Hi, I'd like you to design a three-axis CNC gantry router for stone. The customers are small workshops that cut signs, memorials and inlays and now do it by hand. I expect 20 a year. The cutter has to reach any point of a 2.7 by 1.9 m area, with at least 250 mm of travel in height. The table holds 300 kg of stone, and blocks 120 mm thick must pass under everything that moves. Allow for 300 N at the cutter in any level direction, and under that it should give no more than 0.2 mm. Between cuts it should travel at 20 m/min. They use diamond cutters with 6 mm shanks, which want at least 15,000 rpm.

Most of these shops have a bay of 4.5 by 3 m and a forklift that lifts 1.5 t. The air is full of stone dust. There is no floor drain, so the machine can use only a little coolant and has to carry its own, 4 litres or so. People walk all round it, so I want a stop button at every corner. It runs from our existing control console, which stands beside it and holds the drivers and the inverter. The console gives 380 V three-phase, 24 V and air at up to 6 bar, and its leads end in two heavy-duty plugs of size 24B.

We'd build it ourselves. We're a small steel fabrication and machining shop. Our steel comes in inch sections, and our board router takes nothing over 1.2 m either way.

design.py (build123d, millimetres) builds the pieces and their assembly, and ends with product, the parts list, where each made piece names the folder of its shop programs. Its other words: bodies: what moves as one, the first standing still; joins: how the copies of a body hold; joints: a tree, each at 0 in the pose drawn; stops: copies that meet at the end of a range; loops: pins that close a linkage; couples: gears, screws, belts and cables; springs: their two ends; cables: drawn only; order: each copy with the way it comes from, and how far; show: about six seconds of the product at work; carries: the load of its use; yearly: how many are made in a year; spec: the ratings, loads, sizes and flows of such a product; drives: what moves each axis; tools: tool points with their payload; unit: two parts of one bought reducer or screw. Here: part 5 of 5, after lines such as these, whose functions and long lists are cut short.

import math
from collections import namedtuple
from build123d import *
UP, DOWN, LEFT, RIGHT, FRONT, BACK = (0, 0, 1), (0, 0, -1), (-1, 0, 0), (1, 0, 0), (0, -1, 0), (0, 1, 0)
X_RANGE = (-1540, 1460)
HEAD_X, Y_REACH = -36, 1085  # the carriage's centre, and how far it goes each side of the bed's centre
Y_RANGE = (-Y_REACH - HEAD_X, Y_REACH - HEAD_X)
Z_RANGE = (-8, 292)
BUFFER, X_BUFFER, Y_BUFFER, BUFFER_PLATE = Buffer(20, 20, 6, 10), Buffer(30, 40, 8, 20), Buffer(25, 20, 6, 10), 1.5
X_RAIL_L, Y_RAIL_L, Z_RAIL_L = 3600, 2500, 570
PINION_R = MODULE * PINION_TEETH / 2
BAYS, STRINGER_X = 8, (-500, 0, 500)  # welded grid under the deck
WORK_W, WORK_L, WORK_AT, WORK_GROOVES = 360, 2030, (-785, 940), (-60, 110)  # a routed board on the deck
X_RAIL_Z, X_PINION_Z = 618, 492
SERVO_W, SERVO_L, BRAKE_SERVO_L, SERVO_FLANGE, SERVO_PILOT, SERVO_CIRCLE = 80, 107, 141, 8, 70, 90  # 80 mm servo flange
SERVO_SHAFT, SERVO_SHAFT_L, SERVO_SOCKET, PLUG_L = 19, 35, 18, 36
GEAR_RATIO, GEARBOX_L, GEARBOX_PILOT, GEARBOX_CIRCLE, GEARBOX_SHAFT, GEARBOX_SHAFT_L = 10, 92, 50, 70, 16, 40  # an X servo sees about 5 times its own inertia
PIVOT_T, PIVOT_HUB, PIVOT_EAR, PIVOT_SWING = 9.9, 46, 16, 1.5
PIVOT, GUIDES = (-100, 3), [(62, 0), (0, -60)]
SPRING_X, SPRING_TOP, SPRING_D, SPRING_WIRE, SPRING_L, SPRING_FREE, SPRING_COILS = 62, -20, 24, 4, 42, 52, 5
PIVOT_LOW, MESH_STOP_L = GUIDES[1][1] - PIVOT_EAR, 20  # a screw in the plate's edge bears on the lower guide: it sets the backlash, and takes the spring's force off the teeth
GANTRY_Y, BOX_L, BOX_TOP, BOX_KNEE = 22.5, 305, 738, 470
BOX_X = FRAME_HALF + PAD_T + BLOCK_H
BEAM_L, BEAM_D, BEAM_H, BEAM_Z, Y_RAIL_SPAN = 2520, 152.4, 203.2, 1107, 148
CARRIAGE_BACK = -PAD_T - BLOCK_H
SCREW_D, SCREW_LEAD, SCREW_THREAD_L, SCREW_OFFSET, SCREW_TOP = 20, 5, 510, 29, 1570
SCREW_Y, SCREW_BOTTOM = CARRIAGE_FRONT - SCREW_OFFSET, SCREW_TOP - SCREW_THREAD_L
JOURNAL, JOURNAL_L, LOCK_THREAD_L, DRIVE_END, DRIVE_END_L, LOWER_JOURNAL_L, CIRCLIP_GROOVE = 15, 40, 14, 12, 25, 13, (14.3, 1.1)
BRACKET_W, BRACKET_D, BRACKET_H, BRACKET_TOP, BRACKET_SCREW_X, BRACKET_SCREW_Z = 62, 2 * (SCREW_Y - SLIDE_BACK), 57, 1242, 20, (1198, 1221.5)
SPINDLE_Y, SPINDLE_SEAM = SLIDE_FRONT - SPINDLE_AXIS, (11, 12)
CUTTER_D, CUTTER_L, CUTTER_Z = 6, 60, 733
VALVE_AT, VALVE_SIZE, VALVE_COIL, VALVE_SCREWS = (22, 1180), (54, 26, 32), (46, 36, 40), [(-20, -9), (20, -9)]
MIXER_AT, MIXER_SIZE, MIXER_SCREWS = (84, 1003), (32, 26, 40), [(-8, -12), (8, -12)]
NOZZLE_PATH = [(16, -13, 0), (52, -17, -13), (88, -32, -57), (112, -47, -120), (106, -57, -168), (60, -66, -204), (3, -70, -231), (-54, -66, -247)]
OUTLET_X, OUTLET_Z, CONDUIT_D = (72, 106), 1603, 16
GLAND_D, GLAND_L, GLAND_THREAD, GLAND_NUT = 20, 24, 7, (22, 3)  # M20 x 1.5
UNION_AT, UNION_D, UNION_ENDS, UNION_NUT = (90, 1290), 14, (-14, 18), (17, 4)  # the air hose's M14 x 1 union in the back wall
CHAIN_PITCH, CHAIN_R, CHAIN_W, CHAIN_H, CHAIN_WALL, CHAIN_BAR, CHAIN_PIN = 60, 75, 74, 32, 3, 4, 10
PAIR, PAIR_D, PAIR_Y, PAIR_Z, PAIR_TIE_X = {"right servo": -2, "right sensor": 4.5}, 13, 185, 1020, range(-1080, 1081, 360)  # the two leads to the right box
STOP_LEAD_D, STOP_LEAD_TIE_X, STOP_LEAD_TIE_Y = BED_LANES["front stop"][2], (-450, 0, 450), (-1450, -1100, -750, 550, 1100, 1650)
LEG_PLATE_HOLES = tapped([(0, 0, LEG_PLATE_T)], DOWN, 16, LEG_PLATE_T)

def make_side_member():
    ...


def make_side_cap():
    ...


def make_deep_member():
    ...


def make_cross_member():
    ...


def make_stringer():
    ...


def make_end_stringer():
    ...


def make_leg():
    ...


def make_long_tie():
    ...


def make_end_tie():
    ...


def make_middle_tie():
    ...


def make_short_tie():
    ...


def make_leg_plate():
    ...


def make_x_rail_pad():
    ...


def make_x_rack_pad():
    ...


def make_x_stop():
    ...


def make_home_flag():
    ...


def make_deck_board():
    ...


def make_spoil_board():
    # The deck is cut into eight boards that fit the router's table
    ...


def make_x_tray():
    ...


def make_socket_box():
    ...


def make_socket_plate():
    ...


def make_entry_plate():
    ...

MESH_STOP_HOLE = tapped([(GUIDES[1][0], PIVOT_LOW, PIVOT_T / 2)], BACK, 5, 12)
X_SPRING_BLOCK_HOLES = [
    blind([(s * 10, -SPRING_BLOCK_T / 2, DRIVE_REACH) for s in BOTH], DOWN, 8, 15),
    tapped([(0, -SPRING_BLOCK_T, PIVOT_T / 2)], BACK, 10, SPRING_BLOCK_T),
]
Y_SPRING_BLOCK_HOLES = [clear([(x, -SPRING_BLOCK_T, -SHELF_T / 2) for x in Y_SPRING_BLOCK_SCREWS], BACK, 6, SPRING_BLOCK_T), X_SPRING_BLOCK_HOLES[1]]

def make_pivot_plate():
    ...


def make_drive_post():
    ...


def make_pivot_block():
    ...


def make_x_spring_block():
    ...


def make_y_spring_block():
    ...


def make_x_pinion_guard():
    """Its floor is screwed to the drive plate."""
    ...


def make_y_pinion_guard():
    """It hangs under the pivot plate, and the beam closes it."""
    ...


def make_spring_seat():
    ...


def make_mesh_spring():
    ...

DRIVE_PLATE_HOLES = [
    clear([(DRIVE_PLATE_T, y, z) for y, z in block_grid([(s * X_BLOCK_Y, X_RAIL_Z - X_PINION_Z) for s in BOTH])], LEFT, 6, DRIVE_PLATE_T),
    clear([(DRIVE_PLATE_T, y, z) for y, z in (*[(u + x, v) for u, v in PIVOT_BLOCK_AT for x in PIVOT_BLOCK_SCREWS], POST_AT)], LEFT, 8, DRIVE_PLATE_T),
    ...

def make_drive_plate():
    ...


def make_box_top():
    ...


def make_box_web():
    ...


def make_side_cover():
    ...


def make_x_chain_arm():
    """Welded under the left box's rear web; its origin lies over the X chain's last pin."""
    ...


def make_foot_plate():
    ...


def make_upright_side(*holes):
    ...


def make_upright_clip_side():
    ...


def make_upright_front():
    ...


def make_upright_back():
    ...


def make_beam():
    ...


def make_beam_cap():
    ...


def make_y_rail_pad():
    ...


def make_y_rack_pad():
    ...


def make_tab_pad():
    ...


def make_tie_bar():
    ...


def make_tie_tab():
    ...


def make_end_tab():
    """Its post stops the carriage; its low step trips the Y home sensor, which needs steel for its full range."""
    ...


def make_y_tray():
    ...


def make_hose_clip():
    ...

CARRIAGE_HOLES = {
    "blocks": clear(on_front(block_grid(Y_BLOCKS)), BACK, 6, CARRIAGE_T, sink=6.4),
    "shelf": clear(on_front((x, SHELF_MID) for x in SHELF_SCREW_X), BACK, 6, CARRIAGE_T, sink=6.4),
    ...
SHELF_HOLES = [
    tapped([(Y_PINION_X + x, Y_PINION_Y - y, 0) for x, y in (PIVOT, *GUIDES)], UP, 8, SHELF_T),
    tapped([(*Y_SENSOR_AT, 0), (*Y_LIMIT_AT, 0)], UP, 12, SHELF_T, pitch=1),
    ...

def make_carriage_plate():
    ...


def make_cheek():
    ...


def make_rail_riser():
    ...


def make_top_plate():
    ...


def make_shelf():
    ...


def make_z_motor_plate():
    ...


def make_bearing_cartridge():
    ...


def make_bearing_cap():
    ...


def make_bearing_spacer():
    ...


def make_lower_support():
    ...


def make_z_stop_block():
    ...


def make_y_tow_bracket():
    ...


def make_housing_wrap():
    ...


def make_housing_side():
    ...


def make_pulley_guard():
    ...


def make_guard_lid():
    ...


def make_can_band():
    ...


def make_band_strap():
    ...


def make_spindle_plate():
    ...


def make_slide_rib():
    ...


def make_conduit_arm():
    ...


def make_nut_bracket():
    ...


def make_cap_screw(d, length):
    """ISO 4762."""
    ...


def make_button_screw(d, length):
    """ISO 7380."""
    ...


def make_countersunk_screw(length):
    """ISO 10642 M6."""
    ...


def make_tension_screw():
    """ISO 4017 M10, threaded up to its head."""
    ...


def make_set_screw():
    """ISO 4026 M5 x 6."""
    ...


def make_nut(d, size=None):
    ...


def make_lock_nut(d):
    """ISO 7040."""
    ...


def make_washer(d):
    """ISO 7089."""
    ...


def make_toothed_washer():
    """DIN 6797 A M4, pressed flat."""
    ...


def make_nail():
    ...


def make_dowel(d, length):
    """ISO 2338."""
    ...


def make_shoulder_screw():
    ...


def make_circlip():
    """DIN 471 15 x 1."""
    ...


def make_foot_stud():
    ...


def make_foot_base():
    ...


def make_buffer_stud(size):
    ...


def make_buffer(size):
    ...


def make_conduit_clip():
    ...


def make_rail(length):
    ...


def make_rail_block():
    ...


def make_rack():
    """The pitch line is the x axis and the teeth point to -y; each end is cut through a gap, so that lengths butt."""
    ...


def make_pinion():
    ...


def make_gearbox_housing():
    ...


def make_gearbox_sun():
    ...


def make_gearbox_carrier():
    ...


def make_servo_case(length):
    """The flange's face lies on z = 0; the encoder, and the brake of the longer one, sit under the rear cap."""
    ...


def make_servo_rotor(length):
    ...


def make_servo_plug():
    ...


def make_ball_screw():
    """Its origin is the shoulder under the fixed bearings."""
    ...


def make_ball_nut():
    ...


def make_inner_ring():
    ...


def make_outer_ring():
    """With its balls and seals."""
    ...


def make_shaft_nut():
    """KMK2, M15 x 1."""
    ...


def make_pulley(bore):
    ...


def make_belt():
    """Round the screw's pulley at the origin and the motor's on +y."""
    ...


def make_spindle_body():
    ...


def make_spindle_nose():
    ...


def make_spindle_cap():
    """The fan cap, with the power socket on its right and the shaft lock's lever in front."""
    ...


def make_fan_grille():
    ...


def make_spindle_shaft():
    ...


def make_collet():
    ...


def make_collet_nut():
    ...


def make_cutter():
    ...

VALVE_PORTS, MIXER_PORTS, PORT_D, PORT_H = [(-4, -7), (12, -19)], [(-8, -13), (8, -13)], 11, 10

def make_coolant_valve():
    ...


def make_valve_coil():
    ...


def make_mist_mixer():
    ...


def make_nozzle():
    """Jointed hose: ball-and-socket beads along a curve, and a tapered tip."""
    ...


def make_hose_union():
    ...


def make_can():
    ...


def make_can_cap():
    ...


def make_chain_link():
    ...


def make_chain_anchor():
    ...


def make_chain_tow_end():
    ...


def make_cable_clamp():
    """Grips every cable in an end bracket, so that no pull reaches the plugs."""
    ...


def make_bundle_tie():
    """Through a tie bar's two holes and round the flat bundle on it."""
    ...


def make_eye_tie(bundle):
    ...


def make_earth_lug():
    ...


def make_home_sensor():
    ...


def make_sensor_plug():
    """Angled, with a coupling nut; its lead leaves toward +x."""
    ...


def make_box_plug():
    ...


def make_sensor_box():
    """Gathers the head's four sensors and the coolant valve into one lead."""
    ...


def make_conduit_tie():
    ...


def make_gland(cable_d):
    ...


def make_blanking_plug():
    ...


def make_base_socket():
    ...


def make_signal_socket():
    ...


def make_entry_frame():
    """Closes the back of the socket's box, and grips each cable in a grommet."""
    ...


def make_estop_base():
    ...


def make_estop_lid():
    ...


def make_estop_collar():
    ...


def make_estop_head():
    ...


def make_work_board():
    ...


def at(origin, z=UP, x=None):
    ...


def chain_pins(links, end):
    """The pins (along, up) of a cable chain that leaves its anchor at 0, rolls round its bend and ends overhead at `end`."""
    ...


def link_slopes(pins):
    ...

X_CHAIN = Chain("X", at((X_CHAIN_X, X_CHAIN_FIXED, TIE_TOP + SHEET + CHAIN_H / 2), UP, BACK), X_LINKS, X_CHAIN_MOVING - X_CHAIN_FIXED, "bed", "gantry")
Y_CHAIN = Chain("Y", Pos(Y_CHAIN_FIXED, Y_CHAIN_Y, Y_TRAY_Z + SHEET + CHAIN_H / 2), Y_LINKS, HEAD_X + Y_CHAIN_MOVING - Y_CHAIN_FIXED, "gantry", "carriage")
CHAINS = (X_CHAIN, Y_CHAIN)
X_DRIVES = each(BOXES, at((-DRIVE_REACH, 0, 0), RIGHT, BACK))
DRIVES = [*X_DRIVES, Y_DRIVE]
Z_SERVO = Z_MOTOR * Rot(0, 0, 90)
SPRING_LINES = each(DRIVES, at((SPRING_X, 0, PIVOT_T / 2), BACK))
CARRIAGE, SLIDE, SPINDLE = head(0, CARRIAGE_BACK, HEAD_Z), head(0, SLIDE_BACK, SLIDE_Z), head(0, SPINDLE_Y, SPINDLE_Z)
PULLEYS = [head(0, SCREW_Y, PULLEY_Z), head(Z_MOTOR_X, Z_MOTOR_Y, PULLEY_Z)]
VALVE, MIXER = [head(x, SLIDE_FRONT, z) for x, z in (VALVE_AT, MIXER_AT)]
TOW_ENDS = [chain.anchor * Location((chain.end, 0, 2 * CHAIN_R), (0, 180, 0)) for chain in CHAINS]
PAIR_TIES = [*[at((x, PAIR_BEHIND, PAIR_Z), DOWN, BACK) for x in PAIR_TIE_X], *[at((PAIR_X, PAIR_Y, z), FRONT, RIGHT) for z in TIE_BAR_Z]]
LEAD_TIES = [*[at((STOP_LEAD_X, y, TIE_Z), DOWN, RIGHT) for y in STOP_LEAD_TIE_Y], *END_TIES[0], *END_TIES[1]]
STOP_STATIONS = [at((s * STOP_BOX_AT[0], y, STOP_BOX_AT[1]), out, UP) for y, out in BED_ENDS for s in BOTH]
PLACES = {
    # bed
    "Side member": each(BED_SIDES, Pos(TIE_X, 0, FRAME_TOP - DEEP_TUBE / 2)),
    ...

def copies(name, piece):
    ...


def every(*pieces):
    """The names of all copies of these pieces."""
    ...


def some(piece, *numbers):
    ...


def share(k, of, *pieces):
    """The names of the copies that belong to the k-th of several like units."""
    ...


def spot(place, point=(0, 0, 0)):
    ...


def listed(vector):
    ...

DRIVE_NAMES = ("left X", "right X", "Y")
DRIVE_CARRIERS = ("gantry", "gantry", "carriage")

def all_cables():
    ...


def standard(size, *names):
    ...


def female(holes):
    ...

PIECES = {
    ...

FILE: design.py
    **standard("ISO7089 M6", "Z servo washer"),
    **standard("ISO7089 M12", "Upright washer"),
    **standard("ISO4032 M5", "Mesh stop nut"),
    **standard("ISO4032 M10", "Tension nut"),
    **standard("ISO4032 M16", "Foot nut"),
    **standard("ISO2338 6x20", "Shelf dowel", "Top plate dowel", "Riser dowel", "Stop block dowel"),
    **standard("ISO2338 8x24", "Foot dowel", "Pivot dowel"),
}
# What is screwed into these holes is set, and locked by a nut; all other screws in tapped holes take medium threadlocker, except the nylon deck screws, which it could crack
LOCKED_THREADS = {"Leg plate": LEG_PLATE_HOLES, "Drive plate": DRIVE_PLATE_HOLES[3], "X spring block": X_SPRING_BLOCK_HOLES[1], "Y spring block": Y_SPRING_BLOCK_HOLES[1],
                  "Shelf": SHELF_HOLES[1], "Carriage plate": CARRIAGE_HOLES["sensor"], "Pivot plate": MESH_STOP_HOLE}
for tapped_piece, tapped_holes in LOCKED_THREADS.items():
    PIECES[tapped_piece]["threads"] = female(tapped_holes)

BODIES = {
    "bed": [],
    "gantry": [
        *every("X block", "Drive plate", "Box top", "Box web", "X chain arm", "X block screw", "Side cover", "Cover screw", "Drive post", "Post screw", "X spring block",
               "X spring block screw", "Foot plate", "Foot dowel", "Upright screw", "Upright clip side", "Upright side", "Upright front", "Upright back", "Beam", "Beam cap",
               "Y rail pad", "Y rack pad", "Y rail", "Y rail screw", "Y rack screw", "End tab", "Tab screw", "Y tray", "Y tray screw", "Hose clip", "Clip screw",
               "X pinion guard", "X guard screw", "Tab pad", "Tie bar", "Tie tab", "Bundle tie", "Pair tie", "Pair tie screw", "Pivot block", "Pivot dowel", "Upright washer", "Limit flag"),
        *[name for k in (0, 1) for name in share(k, 3, "Shoulder screw", "Mesh spring", "Spring seat", "Tension screw", "Tension nut")],
        *some("Rack", 7, 8), *some("Home sensor", 1, 2), *some("Sensor nut", 1, 2), *some("Sensor plug", 1, 2), *share(0, 2, "Chain tow end", "Tow end screw", "Tow end nut"),
        "Chain anchor-2", *some("Cable clamp", 2, 3), *some("Anchor screw", 3, 4), *some("Anchor nut", 2, 3), *share(1, 3, "Earth lug", "Toothed washer", "Earth screw"),
    ],
    "carriage": [
        *every("Y block", "Carriage plate", "Y block screw", "Cheek", "Cheek screw", "Top plate", "Top plate dowel", "Top plate screw", "Shelf", "Shelf dowel", "Shelf screw",
               "Y spring block", "Y spring block screw", "Y tow bracket", "Tow bracket screw", "Rail riser", "Z rail", "Z rail screw", "Bearing cartridge",
               "Fixed bearing outer ring", "Bearing cap", "Bearing cap screw", "Lower support", "Support screw", "Floating bearing outer ring", "Z motor plate",
               "Motor plate screw", "Z servo case", "Z servo screw", "Z servo nut", "Belt", "Housing wrap", "Housing side", "Pulley guard", "Guard lid", "Band strap",
               "Can band", "Housing screw", "Conduit gland", "Conduit gland nut", "Conduit tie", "Hose union", "Union nut", "Can", "Can cap", "Z servo washer",
               "Riser dowel", "Buffer", "Buffer stud", "Y buffer", "Y buffer stud", "Sensor box", "Sensor box screw", "Box plug"),
        *share(2, 3, "Shoulder screw", "Mesh spring", "Spring seat", "Tension screw", "Tension nut"), *share(0, 2, "Z stop block", "Stop block screw", "Stop block dowel"),
        *share(1, 2, "Chain tow end", "Tow end screw", "Tow end nut"), *share(2, 3, "Earth lug", "Toothed washer", "Earth screw"),
        *[name for piece in ("Home sensor", "Sensor nut", "Sensor plug") for name in some(piece, 3, 4, 5, 6)], "Servo plug-4", "Cable clamp-4",
    ],
    "slide": [
        *every("Z block", "Spindle plate", "Z block screw", "Nut bracket", "Nut bracket screw", "Ball nut", "Ball nut screw", "Spindle body", "Spindle nose", "Spindle cap",
               "Fan grille", "Spindle plug", "Spindle screw", "Coolant valve", "Valve coil", "Mist mixer", "Nozzle", "Mist screw",
               "Conduit arm", "Arm screw", "Conduit clip", "Conduit clip screw", "Conduit clip nut", "Slide rib", "Rib screw"),
        *share(1, 2, "Z stop block", "Stop block screw", "Stop block dowel"), "Sensor plug-7",
    ],
    "spindle": every("Spindle shaft", "Collet", "Collet nut", "Cutter"),
    "Z screw": [*every("Ball screw", "Fixed bearing inner ring", "Floating bearing inner ring", "Bearing spacer", "Shaft nut", "Circlip", "Screw pulley"), "Pulley set screw-1"],
    "Z rotor": [*every("Z servo rotor", "Motor pulley"), "Pulley set screw-2"],
    **{f"{name} drive": [*share(k, 3, "Pivot plate", "Gearbox housing", "Gearbox screw", "Servo case", "Servo screw", "Mesh stop screw", "Mesh stop nut"), f"Servo plug-{k + 1}"] for k, name in enumerate(DRIVE_NAMES)},
    **{f"{name} pinion": share(k, 3, "Gearbox carrier", "Pinion", "Pinion set screw") for k, name in enumerate(DRIVE_NAMES)},
    **{f"{name} rotor": share(k, 3, "Servo rotor", "Gearbox sun", "Hub set screw") for k, name in enumerate(DRIVE_NAMES)},
    **{f"{chain.axis} link {k + 1}": [f"{chain.axis} chain link-{k + 1}"] for chain in CHAINS for k in range(chain.links)},
}
BODIES["Y drive"] += every("Y pinion guard", "Y guard screw")

# MIG fillets; pads and sheet are stitch-welded
CROSSES = [f"Cross member-{k - k // 4}" if k % 4 else f"Deep member-{k // 4 + 1}" for k in range(BAYS + 1)]
BAY_STRINGERS = [share(0, 2, "End stringer"), *[share(k, BAYS - 2, "Stringer") for k in range(BAYS - 2)], share(1, 2, "End stringer")]
UPRIGHT_SIDES = [["Upright clip side-1", "Upright side-1"], some("Upright side", 2, 3)]
WELDS = [
    *[(cross, side) for cross in CROSSES for side in every("Side member")],
    *[(stringer, cross) for k, stringers in enumerate(BAY_STRINGERS) for stringer in stringers for cross in CROSSES[k:k + 2]],
    *[(piece, f"Side member-{k + 1}") for k in (0, 1) for piece in (*some("Leg", k + 1, k + 3), *share(k, 2, "X rail pad", "X rack pad", "X stop", "Home flag", "Side cap"))],
    *zip(every("Leg"), some("Deep member", 1, 1, 3, 3, 2, 2)), *zip(every("Leg"), every("Leg plate")),
    *zip(every("Leg"), [*some("Long tie", 1, 2, 1, 2), *every("Short tie")]), *zip(every("Leg"), [*some("End tie", 1, 1, 2, 2), *some("Middle tie", 1, 1)]),
    *zip(every("Short tie"), every("Long tie")), ("Socket box-1", "Long tie-1"), *[(plate, "Socket box-1") for plate in every("Socket plate", "Entry plate")],
    *[(piece, f"Drive plate-{k + 1}") for k in (0, 1) for piece in share(k, 2, "Box top", "Box web")],
    *zip(every("Box web"), some("Box top", 1, 1, 2, 2)), ("X chain arm-1", "Box web-1"),
    *[(side, piece) for k in (0, 1) for side in UPRIGHT_SIDES[k] for piece in (*share(k, 2, "Foot plate", "Upright front", "Upright back"), "Beam-1")],
    *[(piece, "Beam-1") for piece in every("Beam cap", "Y rail pad", "Y rack pad", "Tab pad", "Limit flag")],
    *[(piece, UPRIGHT_SIDES[k][k]) for k, name in enumerate(("Tie bar", "Tie tab")) for piece in every(name)],
    *[(piece, "Housing wrap-1") for piece in every("Housing side", "Pulley guard", "Band strap")], ("Guard lid-1", "Pulley guard-1"),
    *[(band, strap) for band in every("Can band") for strap in every("Band strap")],
]


# ---------------------------------------------------------------- motion

def hinge(name, on, moves, place, **more):
    return {"name": name, "type": "hinge", "on": on, "moves": moves, "at": listed(place.position), "axis": listed(place.z_axis.direction), **more}


def chain_bends(chain, travel=0):
    slopes = link_slopes(chain_pins(chain.links, chain.end + travel))
    return [after - before for before, after in zip([0, *slopes], slopes)]


def chain_hinges(chain):
    bodies = [chain.on, *[f"{chain.axis} link {k + 1}" for k in range(chain.links)]]
    most = 2 * math.degrees(math.asin(CHAIN_PITCH / (2 * CHAIN_R)))
    return [hinge(moves, on, moves, link * at((0, 0, 0), FRONT), range=[round(-(on != chain.on) - bend, 2), round(most + 1 - bend, 2)], limp=True)
            for on, moves, link, bend in zip(bodies, bodies[1:], PLACES[f"{chain.axis} chain link"], chain_bends(chain))]


def job(*moves, stride=30):
    steps, start = [], Vector()
    for *end, seconds in moves:
        count = math.ceil((Vector(*end) - start).length / stride)
        for k in range(1, count + 1):
            axes = dict(zip("XYZ", listed(start + (Vector(*end) - start) * (k / count))))
            links = {f"{chain.axis} link {n + 1}": round(bend - drawn, 4) for chain in CHAINS
                     for n, (bend, drawn) in enumerate(zip(chain_bends(chain, axes[chain.axis]), chain_bends(chain)))}
            steps.append({"move": {**axes, "spindle": 100 * (len(steps) + 1), **links}, "seconds": round(seconds / count, 3), "steady": True})
        start = Vector(*end)
    return steps


# ---------------------------------------------------------------- order of assembly

def put(names, source, travel=80):
    return [{"put": every(names) if isinstance(names, str) else names, "from": listed(source), "travel": travel}]


def singly(names, source, travel=80):
    return [step for name in names for step in put([name], source, travel)]


def drive_in(names, travel=60):
    """Screws, nuts and plugs come along their own axes."""
    ways = {}
    for name in every(names) if isinstance(names, str) else names:
        piece, _, number = name.rpartition("-")
        ways.setdefault(tuple(listed(PLACES[piece][int(number) - 1].z_axis.direction)), []).append(name)
    return [step for source, group in ways.items() for step in put(group, source, travel)]


def aside(name, steps, source=None, travel=100, path=None):
    """A group that is built on the bench and then fitted."""
    fitting = {"path": path} if path else {"from": listed(source), "travel": travel} if source else {}
    return [{"group": name, "steps": steps}, {"put": [f"@{name}"], **fitting}]


def first(*names):
    return [{"put": list(names)}]


def buffers(piece, *numbers):
    return [step for k in numbers for step in put([f"{piece} stud-{k}", f"{piece}-{k}"], -PLACES[piece][k - 1].z_axis.direction, 25)]


def sensors(*numbers):
    return [step for piece in ("Home sensor", "Sensor nut", "Sensor plug") for step in drive_in(some(piece, *numbers))]


def drive_steps(k):
    """Pivot plate, gearbox, pinion, servo and spring of one rack drive, onto what carries them."""
    shaft, from_rack = DRIVES[k].z_axis.direction, -DRIVES[k].y_axis.direction
    spring_block = share(k, 2, "X spring block", "X spring block screw") if k < 2 else every("Y spring block", "Y spring block screw")
    return [
        *put(share(k, 3, "Pivot plate"), shaft if k == 2 else -shaft), *drive_in(share(k, 3, "Shoulder screw")),
        *put(share(k, 3, "Gearbox housing", "Gearbox sun", "Gearbox carrier"), -shaft), *drive_in(share(k, 3, "Gearbox screw"), 25),
        *put(share(k, 3, "Pinion"), shaft, 36), *drive_in(share(k, 3, "Pinion set screw"), 10),
        *put(share(k, 3, "Servo case", "Servo rotor"), -shaft), *drive_in(share(k, 3, "Servo screw")), *drive_in(share(k, 3, "Hub set screw"), 30),
        *singly(share(k, 3, "Mesh spring", "Spring seat"), from_rack), *put(spring_block[:1], from_rack), *drive_in(spring_block[1:]),
        *aside(f"{DRIVE_NAMES[k]} tensioner", [*first(f"Tension screw-{k + 1}"), *put([f"Tension nut-{k + 1}"], -from_rack)], from_rack),
        *aside(f"{DRIVE_NAMES[k]} mesh stop", [*first(f"Mesh stop screw-{k + 1}"), *put([f"Mesh stop nut-{k + 1}"], -from_rack)], from_rack, 30),
    ]


def tow_end_steps(k):
    return put([f"Chain tow end-{k + 1}", f"Cable clamp-{2 * k + 2}"], DOWN, 40) + drive_in(share(k, 2, "Tow end screw", "Tow end nut"), 40)


def side_box_steps(k):
    """The drive is built first, then hung on the welded box by its two blocks and its post."""
    out, name = X_DRIVES[k].z_axis.direction, DRIVE_NAMES[k]
    drive = [
        *first(f"Pivot plate-{k + 1}"), *drive_steps(k)[2:6], *put(share(k, 2, "Drive post", "Pivot block"), out), *put(share(k, 2, "Pivot dowel"), out),
        *drive_in(share(k, 3, "Shoulder screw")), *drive_steps(k)[6:9],
    ]
    return [
        *first(f"Drive plate-{k + 1}"), *put(share(k, 2, "Box top"), UP), *put(share(k, 2, "Box web"), out), *(put("X chain arm", DOWN) + tow_end_steps(0) if k == 0 else []),
        *put(share(k, 2, "X pinion guard"), -out), *drive_in(share(k, 2, "X guard screw")),
        *aside(f"{name} drive", drive, -out), *drive_in(share(k, 2, "Post screw")), *drive_steps(k)[9:],
        *sensors(k + 1),
    ]


def chain_steps(chain):
    # Each link's cheeks are sprung over the pins of the last
    return [{"put": [link], "in_place": "opened"} for link in every(f"{chain.axis} chain link")]


BED_WELDING = [
    *first("Side member-1"), *put(CROSSES, RIGHT), *put(["Side member-2"], RIGHT), *put(every("Stringer", "End stringer"), UP),
    *put("Leg", DOWN), *put(every("Long tie", "End tie", "Middle tie"), DOWN, 250), *put("Short tie", DOWN, 250), *put("Leg plate", DOWN),
    *put("Socket box", UP), *put(["Socket plate-1", *some("Side cap", 1, 3)], FRONT), *put(["Entry plate-1", *some("Side cap", 2, 4)], BACK),
    *[step for pieces in (("X stop", "Home flag"), ("X rail pad", "X rack pad")) for k, out in enumerate((LEFT, RIGHT)) for step in put(share(k, 2, *pieces), out)],
    *[step for k in range(1, 7) for step in aside(f"foot {k}", [*first(f"Foot stud-{k}", f"Foot base-{k}"), *put([f"Foot nut-{k}"], UP)], DOWN)],
]
GANTRY_WELDING = [
    *first("Beam-1"), *put(["Beam cap-1"], LEFT), *put(["Beam cap-2"], RIGHT), *put(every("Tab pad", "Limit flag"), UP),
    *put(every("Upright clip side", "Upright side"), DOWN), *put("Upright front", FRONT, 200), *put("Upright back", BACK), *put(every("Tie bar", "Tie tab"), BACK),
    *put("Y rail pad", FRONT), *put("Y rack pad", UP), *put("Foot plate", DOWN),
]
CARRIAGE_STEPS = [
    *first("Carriage plate-1"), *drive_in(every("Shelf dowel", "Top plate dowel", "Riser dowel") + share(0, 2, "Stop block dowel")), *put("Cheek", FRONT), *drive_in("Cheek screw"),
    *put("Top plate", FRONT), *drive_in("Top plate screw"), *put("Sensor box", BACK), *drive_in("Sensor box screw"), *put("Shelf", BACK), *drive_in("Shelf screw"), *sensors(5, 6), *sensors(3, 4),
    *drive_steps(2), *put("Y pinion guard", DOWN), *drive_in("Y guard screw"), *drive_in("Box plug", 20),
]
SCREW_STEPS = [
    *first("Ball screw-1", "Ball nut-1"), *put("Nut bracket", DOWN, 220), *drive_in("Ball nut screw"),
    *put(every("Floating bearing outer ring", "Floating bearing inner ring"), DOWN), *put("Circlip", DOWN),
]
SLIDE_STEPS = [
    *first("Spindle plate-1"), *drive_in(share(1, 2, "Stop block dowel")), *put(every("Spindle body", "Spindle nose", "Spindle cap", "Fan grille", "Spindle shaft"), FRONT),
    *drive_in("Spindle screw"), *put(share(1, 2, "Z stop block"), BACK), *drive_in(share(1, 2, "Stop block screw")), *singly(every("Collet", "Collet nut", "Cutter"), DOWN, 40),
    *put("Slide rib", BACK), *drive_in("Rib screw"), *put("Conduit arm", RIGHT), *drive_in("Arm screw"),
]
HOUSING_WELDING = [
    *first("Housing wrap-1"), *put(["Housing side-1"], LEFT), *put(["Housing side-2"], RIGHT), *put("Pulley guard", FRONT), *put("Guard lid", UP),
    *put("Band strap", UP), *put(["Can band-1"], FRONT), *put(["Can band-2"], BACK), *drive_in(every("Conduit gland", "Hose union")), *drive_in(every("Conduit gland nut", "Union nut")),
]
ORDER = [
    *aside("bed", BED_WELDING), *buffers("X buffer", 1, 2, 3, 4),
    # Each rail and rack is clamped against its pad's shoulder while its screws are tightened; racks are butted with a toothed gauge
    *[step for k, out in enumerate((LEFT, RIGHT)) for step in (
        *put(share(k, 2, "X rail"), out), *drive_in(share(k, 2, "X rail screw")), *singly(every("Rack")[3 * k:3 * k + 3], out), *drive_in(share(k, 2, "X rack screw")),
        *put(share(k, 2, "X block"), FRONT, 1950), *aside(f"{DRIVE_NAMES[k]} box", side_box_steps(k), path=[[2 * out[0], 0, 0], [0, 0, -40], [320 * out[0], 0, 0]]),
        *drive_in(share(k, 2, "X block screw")))],
    # The upright screws are tightened once the gantry has been run to both ends and squared
    *put("Foot dowel", UP), *aside("gantry", GANTRY_WELDING, UP), *drive_in("Upright washer"), *drive_in("Upright screw"),
    *put("Y rail", FRONT), *drive_in("Y rail screw"), *put("Y block", LEFT, 1400), *singly(some("Rack", 7, 8), UP), *drive_in("Y rack screw"),
    *put("Y tray", BACK), *drive_in("Y tray screw"), *put("X tray", LEFT, 120), *drive_in("X tray screw"),
    *put(["Chain anchor-1", "Cable clamp-1"], UP, 40), *put(["Chain anchor-2", "Cable clamp-3"], UP, 40),
    {"put": some("Anchor screw", 1, 2), "path": [[0, 0, 50], [-300, 0, 0]]}, *drive_in(some("Anchor screw", 3, 4)), *drive_in("Anchor nut", 15),
    *aside("carriage", CARRIAGE_STEPS, path=[[0, 0, 25], [0, -10, 0], [0, 0, 250]]), *drive_in("Y block screw"), *put("End tab", UP), *drive_in("Tab screw"),
    *put("Rail riser", FRONT),
    # the Z blocks are slid aside to reach the screws under them; here the screws come with their rail
    *[step for k in (0, 1) for step in aside(f"Z guide {k + 1}", [*first(f"Z rail-{k + 1}"), *drive_in(share(k, 2, "Z rail screw")), *put(share(k, 2, "Z block"), DOWN, 280)], FRONT)],
    *put(share(0, 2, "Z stop block"), FRONT), *drive_in(share(0, 2, "Stop block screw")), *buffers("Buffer", 1, 2, 3, 4),
    *put("Bearing cartridge", UP), *[step for k in (1, 2) for step in put([f"Fixed bearing outer ring-{k}", f"Fixed bearing inner ring-{k}"], UP)],
    *put("Bearing cap", UP), *drive_in("Bearing cap screw"),
    *aside("ball screw", SCREW_STEPS, path=[[0, 0, -75], [0, -100, 0]]), *put("Bearing spacer", UP), *put("Shaft nut", UP),
    *put("Lower support", DOWN), *drive_in("Support screw"),
    *aside("Z motor", [*first("Z motor plate-1"), *put(every("Z servo case", "Z servo rotor"), DOWN), *drive_in("Z servo screw"), *drive_in("Z servo washer"), *drive_in("Z servo nut")], UP),
    *drive_in("Motor plate screw"),
    # the endless belt is laid round the two loose pulleys on the bench
    *aside("belt drive", [*first("Screw pulley-1", "Motor pulley-1"), {"put": ["Belt-1"], "in_place": "wound"}], UP), *drive_in("Pulley set screw", 15),
    # The nut bracket is tightened with the slide at the top, and so is the lower support, once it has settled with the slide at the bottom, so that both follow the screw
    *aside("slide", SLIDE_STEPS, FRONT), *drive_in("Z block screw"), *drive_in("Nut bracket screw"),
    *put(every("Coolant valve", "Valve coil"), FRONT), *put(every("Mist mixer", "Nozzle"), FRONT), *drive_in("Mist screw"), *drive_in(["Sensor plug-7"], 20),
    *drive_in("Conduit clip", 20), *drive_in("Conduit clip screw", 20), *drive_in("Conduit clip nut", 20),
    *drive_in(every("Servo plug", "Spindle plug"), 20), *put("Y tow bracket", UP), *drive_in("Tow bracket screw"), *tow_end_steps(1),
    *chain_steps(X_CHAIN), *chain_steps(Y_CHAIN), *drive_in("Earth lug", 20), *drive_in("Toothed washer", 20), *drive_in("Earth screw", 20),
    {"put": every("Bundle tie"), "in_place": "tied"},
    *[step for name, tie in zip(every("Pair tie", "Lead tie"), PAIR_TIES + LEAD_TIES) for step in put([name], tie.x_axis.direction, 20)], *drive_in(every("Pair tie screw", "Lead tie screw"), 20),
    *aside("housing", HOUSING_WELDING, UP, 420), *drive_in("Housing screw"), *buffers("Y buffer", 1, 2), *put("Can", UP, 100), *put("Can cap", UP), {"put": every("Conduit tie"), "in_place": "tied"},
    *put(["Side cover-1"], LEFT), *put(["Side cover-2"], RIGHT), *drive_in("Cover screw"), *put("Hose clip", LEFT), *drive_in("Clip screw"),
    *put(every("Base socket", "Signal socket"), FRONT), *put("Entry frame", BACK, 25), *drive_in("Socket screw", 25), *drive_in("Stop box"), *drive_in("Stop box screw"),
    *put(share(0, 2, "Gland nut"), FRONT), *put(share(1, 2, "Gland nut"), BACK), *drive_in(every("Gland", "Blanking plug"), 20),
    *[step for k, station in enumerate(STOP_STATIONS) for step in put(share(k, 4, "Stop box lid", "Stop collar", "Stop button"), station.z_axis.direction)],
    *[step for layer in ("Deck board", "Spoil board") for name in every(layer) for step in put([name], UP, 2)], *drive_in("Deck screw", 45),
    *put("Work board", UP), *drive_in("Nail", 35),
]

if __name__ == "__main__":
    assembly = Compound(children=[
        *copies("Side member", make_side_member()),  # Side member
        *copies("Side cap", make_side_cap()),  # Side cap
        *copies("Deep member", make_deep_member()),  # Deep member
        *copies("Cross member", make_cross_member()),  # Cross member
        *copies("Stringer", make_stringer()),  # Stringer
        *copies("End stringer", make_end_stringer()),  # End stringer
        *copies("Leg", make_leg()),  # Leg
        *copies("Leg plate", make_leg_plate()),  # Leg plate
        *copies("Long tie", make_long_tie()),  # Long tie
        *copies("End tie", make_end_tie()),  # End tie
        *copies("Middle tie", make_middle_tie()),  # Middle tie
        *copies("Short tie", make_short_tie()),  # Short tie
        *copies("X rail pad", make_x_rail_pad()),  # X rail pad
        *copies("X rack pad", make_x_rack_pad()),  # X rack pad
        *copies("X stop", make_x_stop()),  # X stop
        *copies("Home flag", make_home_flag()),  # Home flag
        *copies("Socket box", make_socket_box()),  # Socket box
        *copies("Socket plate", make_socket_plate()),  # Socket plate
        *copies("Entry plate", make_entry_plate()),  # Entry plate
        *copies("Foot stud", make_foot_stud()),  # Foot stud
        *copies("Foot base", make_foot_base()),  # Foot base
        *copies("Foot nut", make_nut(16)),  # Foot nut
        *copies("Deck board", make_deck_board()),  # Deck board
        *copies("Spoil board", make_spoil_board()),  # Spoil board
        *copies("Deck screw", make_cap_screw(6, 30)),  # Deck screw
        *copies("Work board", make_work_board()),  # Work board
        *copies("Nail", make_nail()),  # Nail
        *copies("X rail", make_rail(X_RAIL_L)),  # X rail
        *copies("X rail screw", make_cap_screw(6, 20)),  # X rail screw
        *copies("Rack", make_rack()),  # Rack
        *copies("X rack screw", make_cap_screw(6, 20)),  # X rack screw
        *copies("X tray", make_x_tray()),  # X tray
        *copies("X tray screw", make_button_screw(5, 8)),  # X tray screw
        *copies("Base socket", make_base_socket()),  # Base socket
        *copies("Signal socket", make_signal_socket()),  # Signal socket
        *copies("Entry frame", make_entry_frame()),  # Entry frame
        *copies("Socket screw", make_cap_screw(4, 10)),  # Socket screw
        *copies("Stop box", make_estop_base()),  # Stop box
        *copies("Stop box lid", make_estop_lid()),  # Stop box lid
        *copies("Stop collar", make_estop_collar()),  # Stop collar
        *copies("Stop button", make_estop_head()),  # Stop button
        *copies("Gland", make_gland(STOP_LEAD_D)),  # Gland
        *copies("Blanking plug", make_blanking_plug()),  # Blanking plug
        *copies("Gland nut", make_nut(GLAND_D, GLAND_NUT)),  # Gland nut
        *copies("Stop box screw", make_cap_screw(4, 8)),  # Stop box screw
        *copies("X block", make_rail_block()),  # X block
        *copies("Drive plate", make_drive_plate()),  # Drive plate
        *copies("Box top", make_box_top()),  # Box top
        *copies("Box web", make_box_web()),  # Box web
        *copies("X chain arm", make_x_chain_arm()),  # X chain arm
        *copies("X block screw", make_cap_screw(6, 25)),  # X block screw
        *copies("Side cover", make_side_cover()),  # Side cover
        *copies("Cover screw", make_button_screw(6, 16)),  # Cover screw
        *copies("Drive post", make_drive_post()),  # Drive post
        *copies("Pivot block", make_pivot_block()),  # Pivot block
        *copies("Pivot dowel", make_dowel(8, 24)),  # Pivot dowel
        *copies("Post screw", make_cap_screw(8, 30)),  # Post screw
        *copies("X spring block", make_x_spring_block()),  # X spring block
        *copies("X spring block screw", make_cap_screw(8, 30)),  # X spring block screw
        *copies("X pinion guard", make_x_pinion_guard()),  # X pinion guard
        *copies("X guard screw", make_cap_screw(6, 30)),  # X guard screw
        *copies("Pivot plate", make_pivot_plate()),  # Pivot plate
        *copies("Shoulder screw", make_shoulder_screw()),  # Shoulder screw
        *copies("Gearbox housing", make_gearbox_housing()),  # Gearbox housing
        *copies("Gearbox sun", make_gearbox_sun()),  # Gearbox sun
        *copies("Hub set screw", make_set_screw()),  # Hub set screw
        *copies("Gearbox carrier", make_gearbox_carrier()),  # Gearbox carrier
        *copies("Gearbox screw", make_countersunk_screw(20)),  # Gearbox screw
        *copies("Pinion", make_pinion()),  # Pinion
        *copies("Pinion set screw", make_set_screw()),  # Pinion set screw
        *copies("Servo case", make_servo_case(SERVO_L)),  # Servo case
        *copies("Servo rotor", make_servo_rotor(SERVO_L)),  # Servo rotor
        *copies("Servo screw", make_cap_screw(6, 20)),  # Servo screw
        *copies("Mesh spring", make_mesh_spring()),  # Mesh spring
        *copies("Spring seat", make_spring_seat()),  # Spring seat
        *copies("Tension screw", make_tension_screw()),  # Tension screw
        *copies("Tension nut", make_nut(10)),  # Tension nut
        *copies("Mesh stop screw", make_cap_screw(5, MESH_STOP_L)),  # Mesh stop screw
        *copies("Mesh stop nut", make_nut(5)),  # Mesh stop nut
        *copies("Foot plate", make_foot_plate()),  # Foot plate
        *copies("Foot dowel", make_dowel(8, 24)),  # Foot dowel
        *copies("Upright washer", make_washer(12)),  # Upright washer
        *copies("Upright screw", make_cap_screw(12, 40)),  # Upright screw
        *copies("Upright clip side", make_upright_clip_side()),  # Upright clip side
        *copies("Upright side", make_upright_side()),  # Upright side
        *copies("Upright front", make_upright_front()),  # Upright front
        *copies("Upright back", make_upright_back()),  # Upright back
        *copies("Beam", make_beam()),  # Beam
        *copies("Beam cap", make_beam_cap()),  # Beam cap
        *copies("Y rail pad", make_y_rail_pad()),  # Y rail pad
        *copies("Y rack pad", make_y_rack_pad()),  # Y rack pad
        *copies("Tab pad", make_tab_pad()),  # Tab pad
        *copies("Limit flag", make_home_flag()),  # Limit flag
        *copies("Tie bar", make_tie_bar()),  # Tie bar
        *copies("Tie tab", make_tie_tab()),  # Tie tab
        *copies("Y rail", make_rail(Y_RAIL_L)),  # Y rail
        *copies("Y rail screw", make_cap_screw(6, 20)),  # Y rail screw
        *copies("Y rack screw", make_cap_screw(6, 20)),  # Y rack screw
        *copies("End tab", make_end_tab()),  # End tab
        *copies("Tab screw", make_cap_screw(6, 20)),  # Tab screw
        *copies("Y tray", make_y_tray()),  # Y tray
        *copies("Y tray screw", make_button_screw(4, 8)),  # Y tray screw
        *copies("Hose clip", make_hose_clip()),  # Hose clip
        *copies("Clip screw", make_button_screw(5, 10)),  # Clip screw
        *copies("Y block", make_rail_block()),  # Y block
        *copies("Carriage plate", make_carriage_plate()),  # Carriage plate
        *copies("Y block screw", make_cap_screw(6, 16)),  # Y block screw
        *copies("Cheek", make_cheek()),  # Cheek
        *copies("Cheek screw", make_cap_screw(6, 30)),  # Cheek screw
        *copies("Top plate", make_top_plate()),  # Top plate
        *copies("Top plate dowel", make_dowel(6, 20)),  # Top plate dowel
        *copies("Top plate screw", make_cap_screw(6, 30)),  # Top plate screw
        *copies("Shelf", make_shelf()),  # Shelf
        *copies("Shelf dowel", make_dowel(6, 20)),  # Shelf dowel
        *copies("Shelf screw", make_cap_screw(6, 20)),  # Shelf screw
        *copies("Y spring block", make_y_spring_block()),  # Y spring block
        *copies("Y spring block screw", make_cap_screw(6, 30)),  # Y spring block screw
        *copies("Y pinion guard", make_y_pinion_guard()),  # Y pinion guard
        *copies("Y guard screw", make_cap_screw(6, 30)),  # Y guard screw
        *copies("Y tow bracket", make_y_tow_bracket()),  # Y tow bracket
        *copies("Tow bracket screw", make_button_screw(5, 12)),  # Tow bracket screw
        *copies("Rail riser", make_rail_riser()),  # Rail riser
        *copies("Riser dowel", make_dowel(6, 20)),  # Riser dowel
        *copies("Z rail", make_rail(Z_RAIL_L)),  # Z rail
        *copies("Z rail screw", make_cap_screw(6, 35)),  # Z rail screw
        *copies("Z stop block", make_z_stop_block()),  # Z stop block
        *copies("Stop block dowel", make_dowel(6, 20)),  # Stop block dowel
        *copies("Stop block screw", make_cap_screw(6, 40)),  # Stop block screw
        *copies("Bearing cartridge", make_bearing_cartridge()),  # Bearing cartridge
        *copies("Fixed bearing outer ring", make_outer_ring()),  # Fixed bearing outer ring
        *copies("Fixed bearing inner ring", make_inner_ring()),  # Fixed bearing inner ring
        *copies("Bearing cap", make_bearing_cap()),  # Bearing cap
        *copies("Bearing cap screw", make_cap_screw(4, 25)),  # Bearing cap screw
        *copies("Bearing spacer", make_bearing_spacer()),  # Bearing spacer
        *copies("Shaft nut", make_shaft_nut()),  # Shaft nut
        *copies("Ball screw", make_ball_screw()),  # Ball screw
        *copies("Ball nut", make_ball_nut()),  # Ball nut
        *copies("Ball nut screw", make_cap_screw(6, 20)),  # Ball nut screw
        *copies("Lower support", make_lower_support()),  # Lower support
        *copies("Support screw", make_cap_screw(6, 50)),  # Support screw
        *copies("Floating bearing outer ring", make_outer_ring()),  # Floating bearing outer ring
        *copies("Floating bearing inner ring", make_inner_ring()),  # Floating bearing inner ring
        *copies("Circlip", make_circlip()),  # Circlip
        *copies("Z motor plate", make_z_motor_plate()),  # Z motor plate
        *copies("Motor plate screw", make_cap_screw(6, 20)),  # Motor plate screw
        *copies("Z servo case", make_servo_case(BRAKE_SERVO_L)),  # Z servo case
        *copies("Z servo rotor", make_servo_rotor(BRAKE_SERVO_L)),  # Z servo rotor
        *copies("Z servo screw", make_cap_screw(6, 25)),  # Z servo screw
        *copies("Z servo washer", make_washer(6)),  # Z servo washer
        *copies("Z servo nut", make_lock_nut(6)),  # Z servo nut
        *copies("Screw pulley", make_pulley(DRIVE_END)),  # Screw pulley
        *copies("Motor pulley", make_pulley(SERVO_SHAFT)),  # Motor pulley
        *copies("Pulley set screw", make_set_screw()),  # Pulley set screw
        *copies("Belt", make_belt()),  # Belt
        *copies("Housing wrap", make_housing_wrap()),  # Housing wrap
        *copies("Housing side", make_housing_side()),  # Housing side
        *copies("Pulley guard", make_pulley_guard()),  # Pulley guard
        *copies("Guard lid", make_guard_lid()),  # Guard lid
        *copies("Band strap", make_band_strap()),  # Band strap
        *copies("Can band", make_can_band()),  # Can band
        *copies("Housing screw", make_button_screw(5, 12)),  # Housing screw
        *copies("Conduit gland", make_gland(CONDUIT_D)),  # Conduit gland
        *copies("Conduit gland nut", make_nut(GLAND_D, GLAND_NUT)),  # Conduit gland nut
        *copies("Conduit tie", make_conduit_tie()),  # Conduit tie
        *copies("Hose union", make_hose_union()),  # Hose union
        *copies("Union nut", make_nut(UNION_D, UNION_NUT)),  # Union nut
        *copies("Can", make_can()),  # Can
        *copies("Can cap", make_can_cap()),  # Can cap
        *copies("Z block", make_rail_block()),  # Z block

        *copies("Spindle plate", make_spindle_plate()),  # Spindle plate
        *copies("Slide rib", make_slide_rib()),  # Slide rib
        *copies("Rib screw", make_cap_screw(6, 55)),  # Rib screw
        *copies("Z block screw", make_cap_screw(6, 16)),  # Z block screw
        *copies("Nut bracket", make_nut_bracket()),  # Nut bracket
        *copies("Nut bracket screw", make_cap_screw(6, 20)),  # Nut bracket screw
        *copies("Spindle body", make_spindle_body()),  # Spindle body
        *copies("Spindle nose", make_spindle_nose()),  # Spindle nose
        *copies("Spindle cap", make_spindle_cap()),  # Spindle cap
        *copies("Fan grille", make_fan_grille()),  # Fan grille
        *copies("Spindle plug", make_servo_plug()),  # Spindle plug
        *copies("Spindle shaft", make_spindle_shaft()),  # Spindle shaft
        *copies("Spindle screw", make_cap_screw(8, 20)),  # Spindle screw
        *copies("Collet", make_collet()),  # Collet
        *copies("Collet nut", make_collet_nut()),  # Collet nut
        *copies("Cutter", make_cutter()),  # Cutter
        *copies("Coolant valve", make_coolant_valve()),  # Coolant valve
        *copies("Valve coil", make_valve_coil()),  # Valve coil
        *copies("Mist mixer", make_mist_mixer()),  # Mist mixer
        *copies("Nozzle", make_nozzle()),  # Nozzle
        *copies("Mist screw", make_cap_screw(4, 35)),  # Mist screw
        *copies("Conduit arm", make_conduit_arm()),  # Conduit arm
        *copies("Arm screw", make_button_screw(4, 16)),  # Arm screw
        *copies("Conduit clip", make_conduit_clip()),  # Conduit clip
        *copies("Conduit clip screw", make_button_screw(5, 16)),  # Conduit clip screw
        *copies("Conduit clip nut", make_lock_nut(5)),  # Conduit clip nut
        *copies("Home sensor", make_home_sensor()),  # Home sensor
        *copies("Sensor nut", make_nut(12, (15, 2.5))),  # Sensor nut
        *copies("Sensor plug", make_sensor_plug()),  # Sensor plug
        *copies("Sensor box", make_sensor_box()),  # Sensor box
        *copies("Sensor box screw", make_cap_screw(4, 20)),  # Sensor box screw
        *copies("Box plug", make_box_plug()),  # Box plug
        *copies("Buffer", make_buffer(BUFFER)),  # Buffer
        *copies("Buffer stud", make_buffer_stud(BUFFER)),  # Buffer stud
        *copies("X buffer", make_buffer(X_BUFFER)),  # X buffer
        *copies("X buffer stud", make_buffer_stud(X_BUFFER)),  # X buffer stud
        *copies("Y buffer", make_buffer(Y_BUFFER)),  # Y buffer
        *copies("Y buffer stud", make_buffer_stud(Y_BUFFER)),  # Y buffer stud
        *copies("Servo plug", make_servo_plug()),  # Servo plug
        *copies("Chain anchor", make_chain_anchor()),  # Chain anchor
        *copies("Anchor screw", make_button_screw(5, 16)),  # Anchor screw
        *copies("Anchor nut", make_lock_nut(5)),  # Anchor nut
        *copies("X chain link", make_chain_link()),  # X chain link
        *copies("Y chain link", make_chain_link()),  # Y chain link
        *copies("Chain tow end", make_chain_tow_end()),  # Chain tow end
        *copies("Cable clamp", make_cable_clamp()),  # Cable clamp
        *copies("Tow end screw", make_button_screw(5, 16)),  # Tow end screw
        *copies("Tow end nut", make_lock_nut(5)),  # Tow end nut
        *copies("Bundle tie", make_bundle_tie()),  # Bundle tie
        *copies("Pair tie", make_eye_tie(PAIR_D)),  # Pair tie
        *copies("Pair tie screw", make_button_screw(4, 8)),  # Pair tie screw
        *copies("Lead tie", make_eye_tie(STOP_LEAD_D)),  # Lead tie
        *copies("Lead tie screw", make_button_screw(4, 8)),  # Lead tie screw
        *copies("Earth lug", make_earth_lug()),  # Earth lug
        *copies("Toothed washer", make_toothed_washer()),  # Toothed washer
        *copies("Earth screw", make_button_screw(4, 8)),  # Earth screw
    ])

CUT_FROM, CUT_TO, CUT_Z, CUT_AT = 330, 780, 1.2, [WORK_AT[0] + x - HEAD_X for x in WORK_GROOVES]
SERVO_TORQUE, SERVO_PEAK = 2.4, 3.6  # the X and Y drivers limit the peak to what the gearboxes bear
RACK_FORCE = 0.97 * GEAR_RATIO * 1000 / PINION_R  # newtons for each N m at the motor
SCREW_FORCE = 0.9 * math.tau * 1000 / SCREW_LEAD

product = {
    "name": "Three-axis CNC gantry router",
    "yearly": 20,
    "pieces": PIECES,
    "bodies": BODIES,
    "joins": [
        *[[a, b, "weld"] for a, b in WELDS],
        ["Foot dowel-1", "Box top-1", "press"], *[[dowel, pivot, "press"] for dowel, pivot in zip(every("Pivot dowel"), every("Pivot block"))],
        *[[dowel, "Carriage plate-1", "press"] for dowel in every("Shelf dowel", "Top plate dowel", "Riser dowel") + share(0, 2, "Stop block dowel")],
        *[[dowel, "Spindle plate-1", "press"] for dowel in share(1, 2, "Stop block dowel")],
        ["Cutter-1", "Collet-1", "clamp"], ["Circlip-1", "Ball screw-1", "snap"], ["Can-1", "Housing wrap-1", "rests"],
        *[["Work board-1", board, "rests"] for board in some("Spoil board", 2, 3, 4)],  # it is also nailed down through its holes
        *[[tie, tie_bar, "tie"] for tie, tie_bar in zip(every("Bundle tie"), every("Tie bar"))],
    ],
    "joints": [
        {"name": "X", "type": "slide", "on": "bed", "moves": "gantry", "at": [-BOX_X, GANTRY_Y, X_RAIL_Z], "axis": list(BACK), "range": list(X_RANGE)},
        {"name": "Y", "type": "slide", "on": "gantry", "moves": "carriage", "at": [HEAD_X, CARRIAGE_BACK, BEAM_Z], "axis": list(RIGHT), "range": list(Y_RANGE)},
        {"name": "Z", "type": "slide", "on": "carriage", "moves": "slide", "at": [HEAD_X, SCREW_Y, BRACKET_TOP], "axis": list(UP), "range": list(Z_RANGE)},
        hinge("spindle", "slide", "spindle", SPINDLE),
        hinge("Z screw", "carriage", "Z screw", PULLEYS[0]),
        hinge("Z rotor", "carriage", "Z rotor", Z_SERVO),
        *[joint for name, carrier, drive in zip(DRIVE_NAMES, DRIVE_CARRIERS, DRIVES) for joint in (
            hinge(f"{name} pivot", carrier, f"{name} drive", drive * Pos(*PIVOT, PIVOT_T / 2), range=[-PIVOT_SWING, 0]),
            hinge(f"{name} pinion", f"{name} drive", f"{name} pinion", drive),
            hinge(f"{name} rotor", f"{name} drive", f"{name} rotor", drive * Pos(0, 0, -GEARBOX_L)))],
        *chain_hinges(X_CHAIN), *chain_hinges(Y_CHAIN),
    ],
    "stops": [{"joint": f"{name} pivot", "at": 0, "between": [f"Mesh stop screw-{k}", f"Shoulder screw-{3 * k}"]} for k, name in enumerate(DRIVE_NAMES, 1)],
    "loops": [{"between": [f"{chain.axis} link {chain.links}", chain.tows], "at": listed(end.position), "axis": listed(end.y_axis.direction)} for chain, end in zip(CHAINS, TOW_ENDS)],
    "couples": [
        *[{"follows": f"{name} pinion", "drive": name[-1], "ratio": sign * math.degrees(1 / PINION_R), "between": [pinion, rack], "unit": True}
          for name, sign, pinion, rack in zip(DRIVE_NAMES, (-1, 1, 1), every("Pinion"), some("Rack", 2, 5, 7))],
        *[{"follows": f"{name} rotor", "drive": f"{name} pinion", "ratio": GEAR_RATIO, "between": [sun, carrier], "unit": True}
          for name, sun, carrier in zip(DRIVE_NAMES, every("Gearbox sun"), every("Gearbox carrier"))],
        {"follows": "Z screw", "drive": "Z", "ratio": -360 / SCREW_LEAD, "between": ["Ball screw-1", "Ball nut-1"], "unit": True},
        {"follows": "Z rotor", "drive": "Z screw", "between": ["Motor pulley-1", "Screw pulley-1"], "belt": "Belt-1"},
    ],
    "springs": [{"copy": spring, "from": [carrier, listed(spot(line, (0, 0, SPRING_TOP - SPRING_L)))], "to": [f"{name} drive", listed(spot(line, (0, 0, SPRING_TOP)))]}
                for spring, name, carrier, line in zip(every("Mesh spring"), DRIVE_NAMES, DRIVE_CARRIERS, SPRING_LINES)],
    "drives": [
        # X has a servo on each side, each giving half of this; the left one is named for both
        {"joint": "X", "by": ["Servo case-1", "Servo rotor-1"], "rated": round(2 * SERVO_TORQUE * RACK_FORCE), "peak": round(2 * SERVO_PEAK * RACK_FORCE), "speed": 400},
        {"joint": "Y", "by": ["Servo case-3", "Servo rotor-3"], "rated": round(SERVO_TORQUE * RACK_FORCE), "peak": round(SERVO_PEAK * RACK_FORCE), "speed": 400},
        # the Z driver is limited to twice the rated torque, which the belt bears
        {"joint": "Z", "by": ["Z servo case-1", "Z servo rotor-1"], "rated": round(SERVO_TORQUE * SCREW_FORCE), "peak": round(2 * SERVO_TORQUE * SCREW_FORCE), "speed": 133, "brake": True},
        {"joint": "spindle", "by": ["Spindle body-1", "Spindle shaft-1"], "rated": 1.85, "peak": 2.8, "speed": 18000 * 6},
    ],
    "tools": [{"on": "Cutter-1", "at": [HEAD_X, SPINDLE_Y, CUTTER_Z], "payload_kg": 30}],
    # The console is left out; all rails come from it through two latched inlets, keyed apart
    # Power inlet (the base socket: 24 pins of 16 A, 15 in use, the five cables' screens clamped to its housing):
    #   380 V three-phase, 0 to 300 Hz, 7.2 A, from the inverter behind a 16 A breaker: spindle, by the 12 mm screened cable (4 x 1.5 mm2)
    #   380 V three-phase, 2.8 A rated and 5.6 A peak, from four servo drivers, each behind a 6 A breaker: left X, right X, Y and Z servos, each by a 9 mm hybrid cable (4 x 1 mm2)
    # Signal inlet (four screened inserts, 24 pins of which 19 are in use, and the air port):
    #   7 to 12 V DC, 0.15 A, from each driver: its HIPERFACE DSL encoder, supply and data on the one screened pair of the servo cable, the screen carried through its own insert
    #   24 V DC, from the control supply behind a 2 A fuse:
    #     Z brake (0.5 A, a pair in the Z servo cable), through the Z driver's brake output in series with a delayed contact of the safety relay:
    #       it lifts only while the servo holds, and drops on servo-off, an alarm, a tripped breaker or a stop
    #     left and right X sensors (4 mm three-core leads), which pass a flag at each end; by the sensor box and its 6 mm eight-core lead, the Y and Z sensors,
    #       one for each end, and the coolant valve (0.2 A, the coolant relay). The sensors are normally closed, on motion board inputs: the axes home on them
    #       at X front, Y left and Z top, and at any other time one that opens quick-stops and inhibits its drivers
    #     emergency stops: four buttons with their two NC channels in series, by the 6 mm leads to the safety relay. Stop category 1: the drivers brake the axes,
    #       and the inverter brakes the spindle on its resistor; then the relay's delayed contacts open their contactors and drop the Z brake
    # Earth: from the power inlet's earth contact by a lead each to bed, gantry and carriage, and by a core in each motor cable; the slide has it from the spindle
    # Air, 4 to 6 bar, from the console's regulator and valve through the signal inlet's air port, the 6 mm tube and the coil to the mixer,
    #   whose venturi draws the coolant from the can through the coolant valve; the spindle's fan sits on its shaft
    "cables": all_cables(),
    "order": ORDER,
    "show": job((CUT_FROM, CUT_AT[1], 160, 1.6), (CUT_FROM, CUT_AT[1], CUT_Z, 1.2), (CUT_TO, CUT_AT[1], CUT_Z, 1.2), (CUT_TO, CUT_AT[1], 30, 0.25), (CUT_TO, CUT_AT[0], 30, 0.45),
                (CUT_TO, CUT_AT[0], CUT_Z, 0.25), (CUT_FROM, CUT_AT[0], CUT_Z, 1.2), (CUT_FROM, CUT_AT[0], 40, 0.3), (0, 0, 0, 2)),
    "carries": [{"on": every("Spoil board"), "newtons": 3000}, {"on": ["Housing wrap-1"], "newtons": 45}],  # stock on the deck, and the can's coolant
    "spec": {
        "grams": 1150000,
        "volts": 380,
        "flows": [
            {"of": "air", "bar": 6, "in": listed(spot(MIXER, (*MIXER_PORTS[1], MIXER_SIZE[2] / 2))), "out": listed(spot(MIXER, NOZZLE_PATH[-2])), "bore": 3},
            # the coolant is an emulsion with a rust inhibitor
            {"of": "water", "bar": 1, **{end: listed(spot(VALVE, (*port, VALVE_SIZE[2] / 2))) for end, port in zip(("in", "out"), VALVE_PORTS)}, "bore": 3},
        ],
        "loads": [{"on": "Cutter-1", "newtons": 300, "way": list(BACK), "at": [HEAD_X, SPINDLE_Y, CUTTER_Z + 10]}],
    },
}
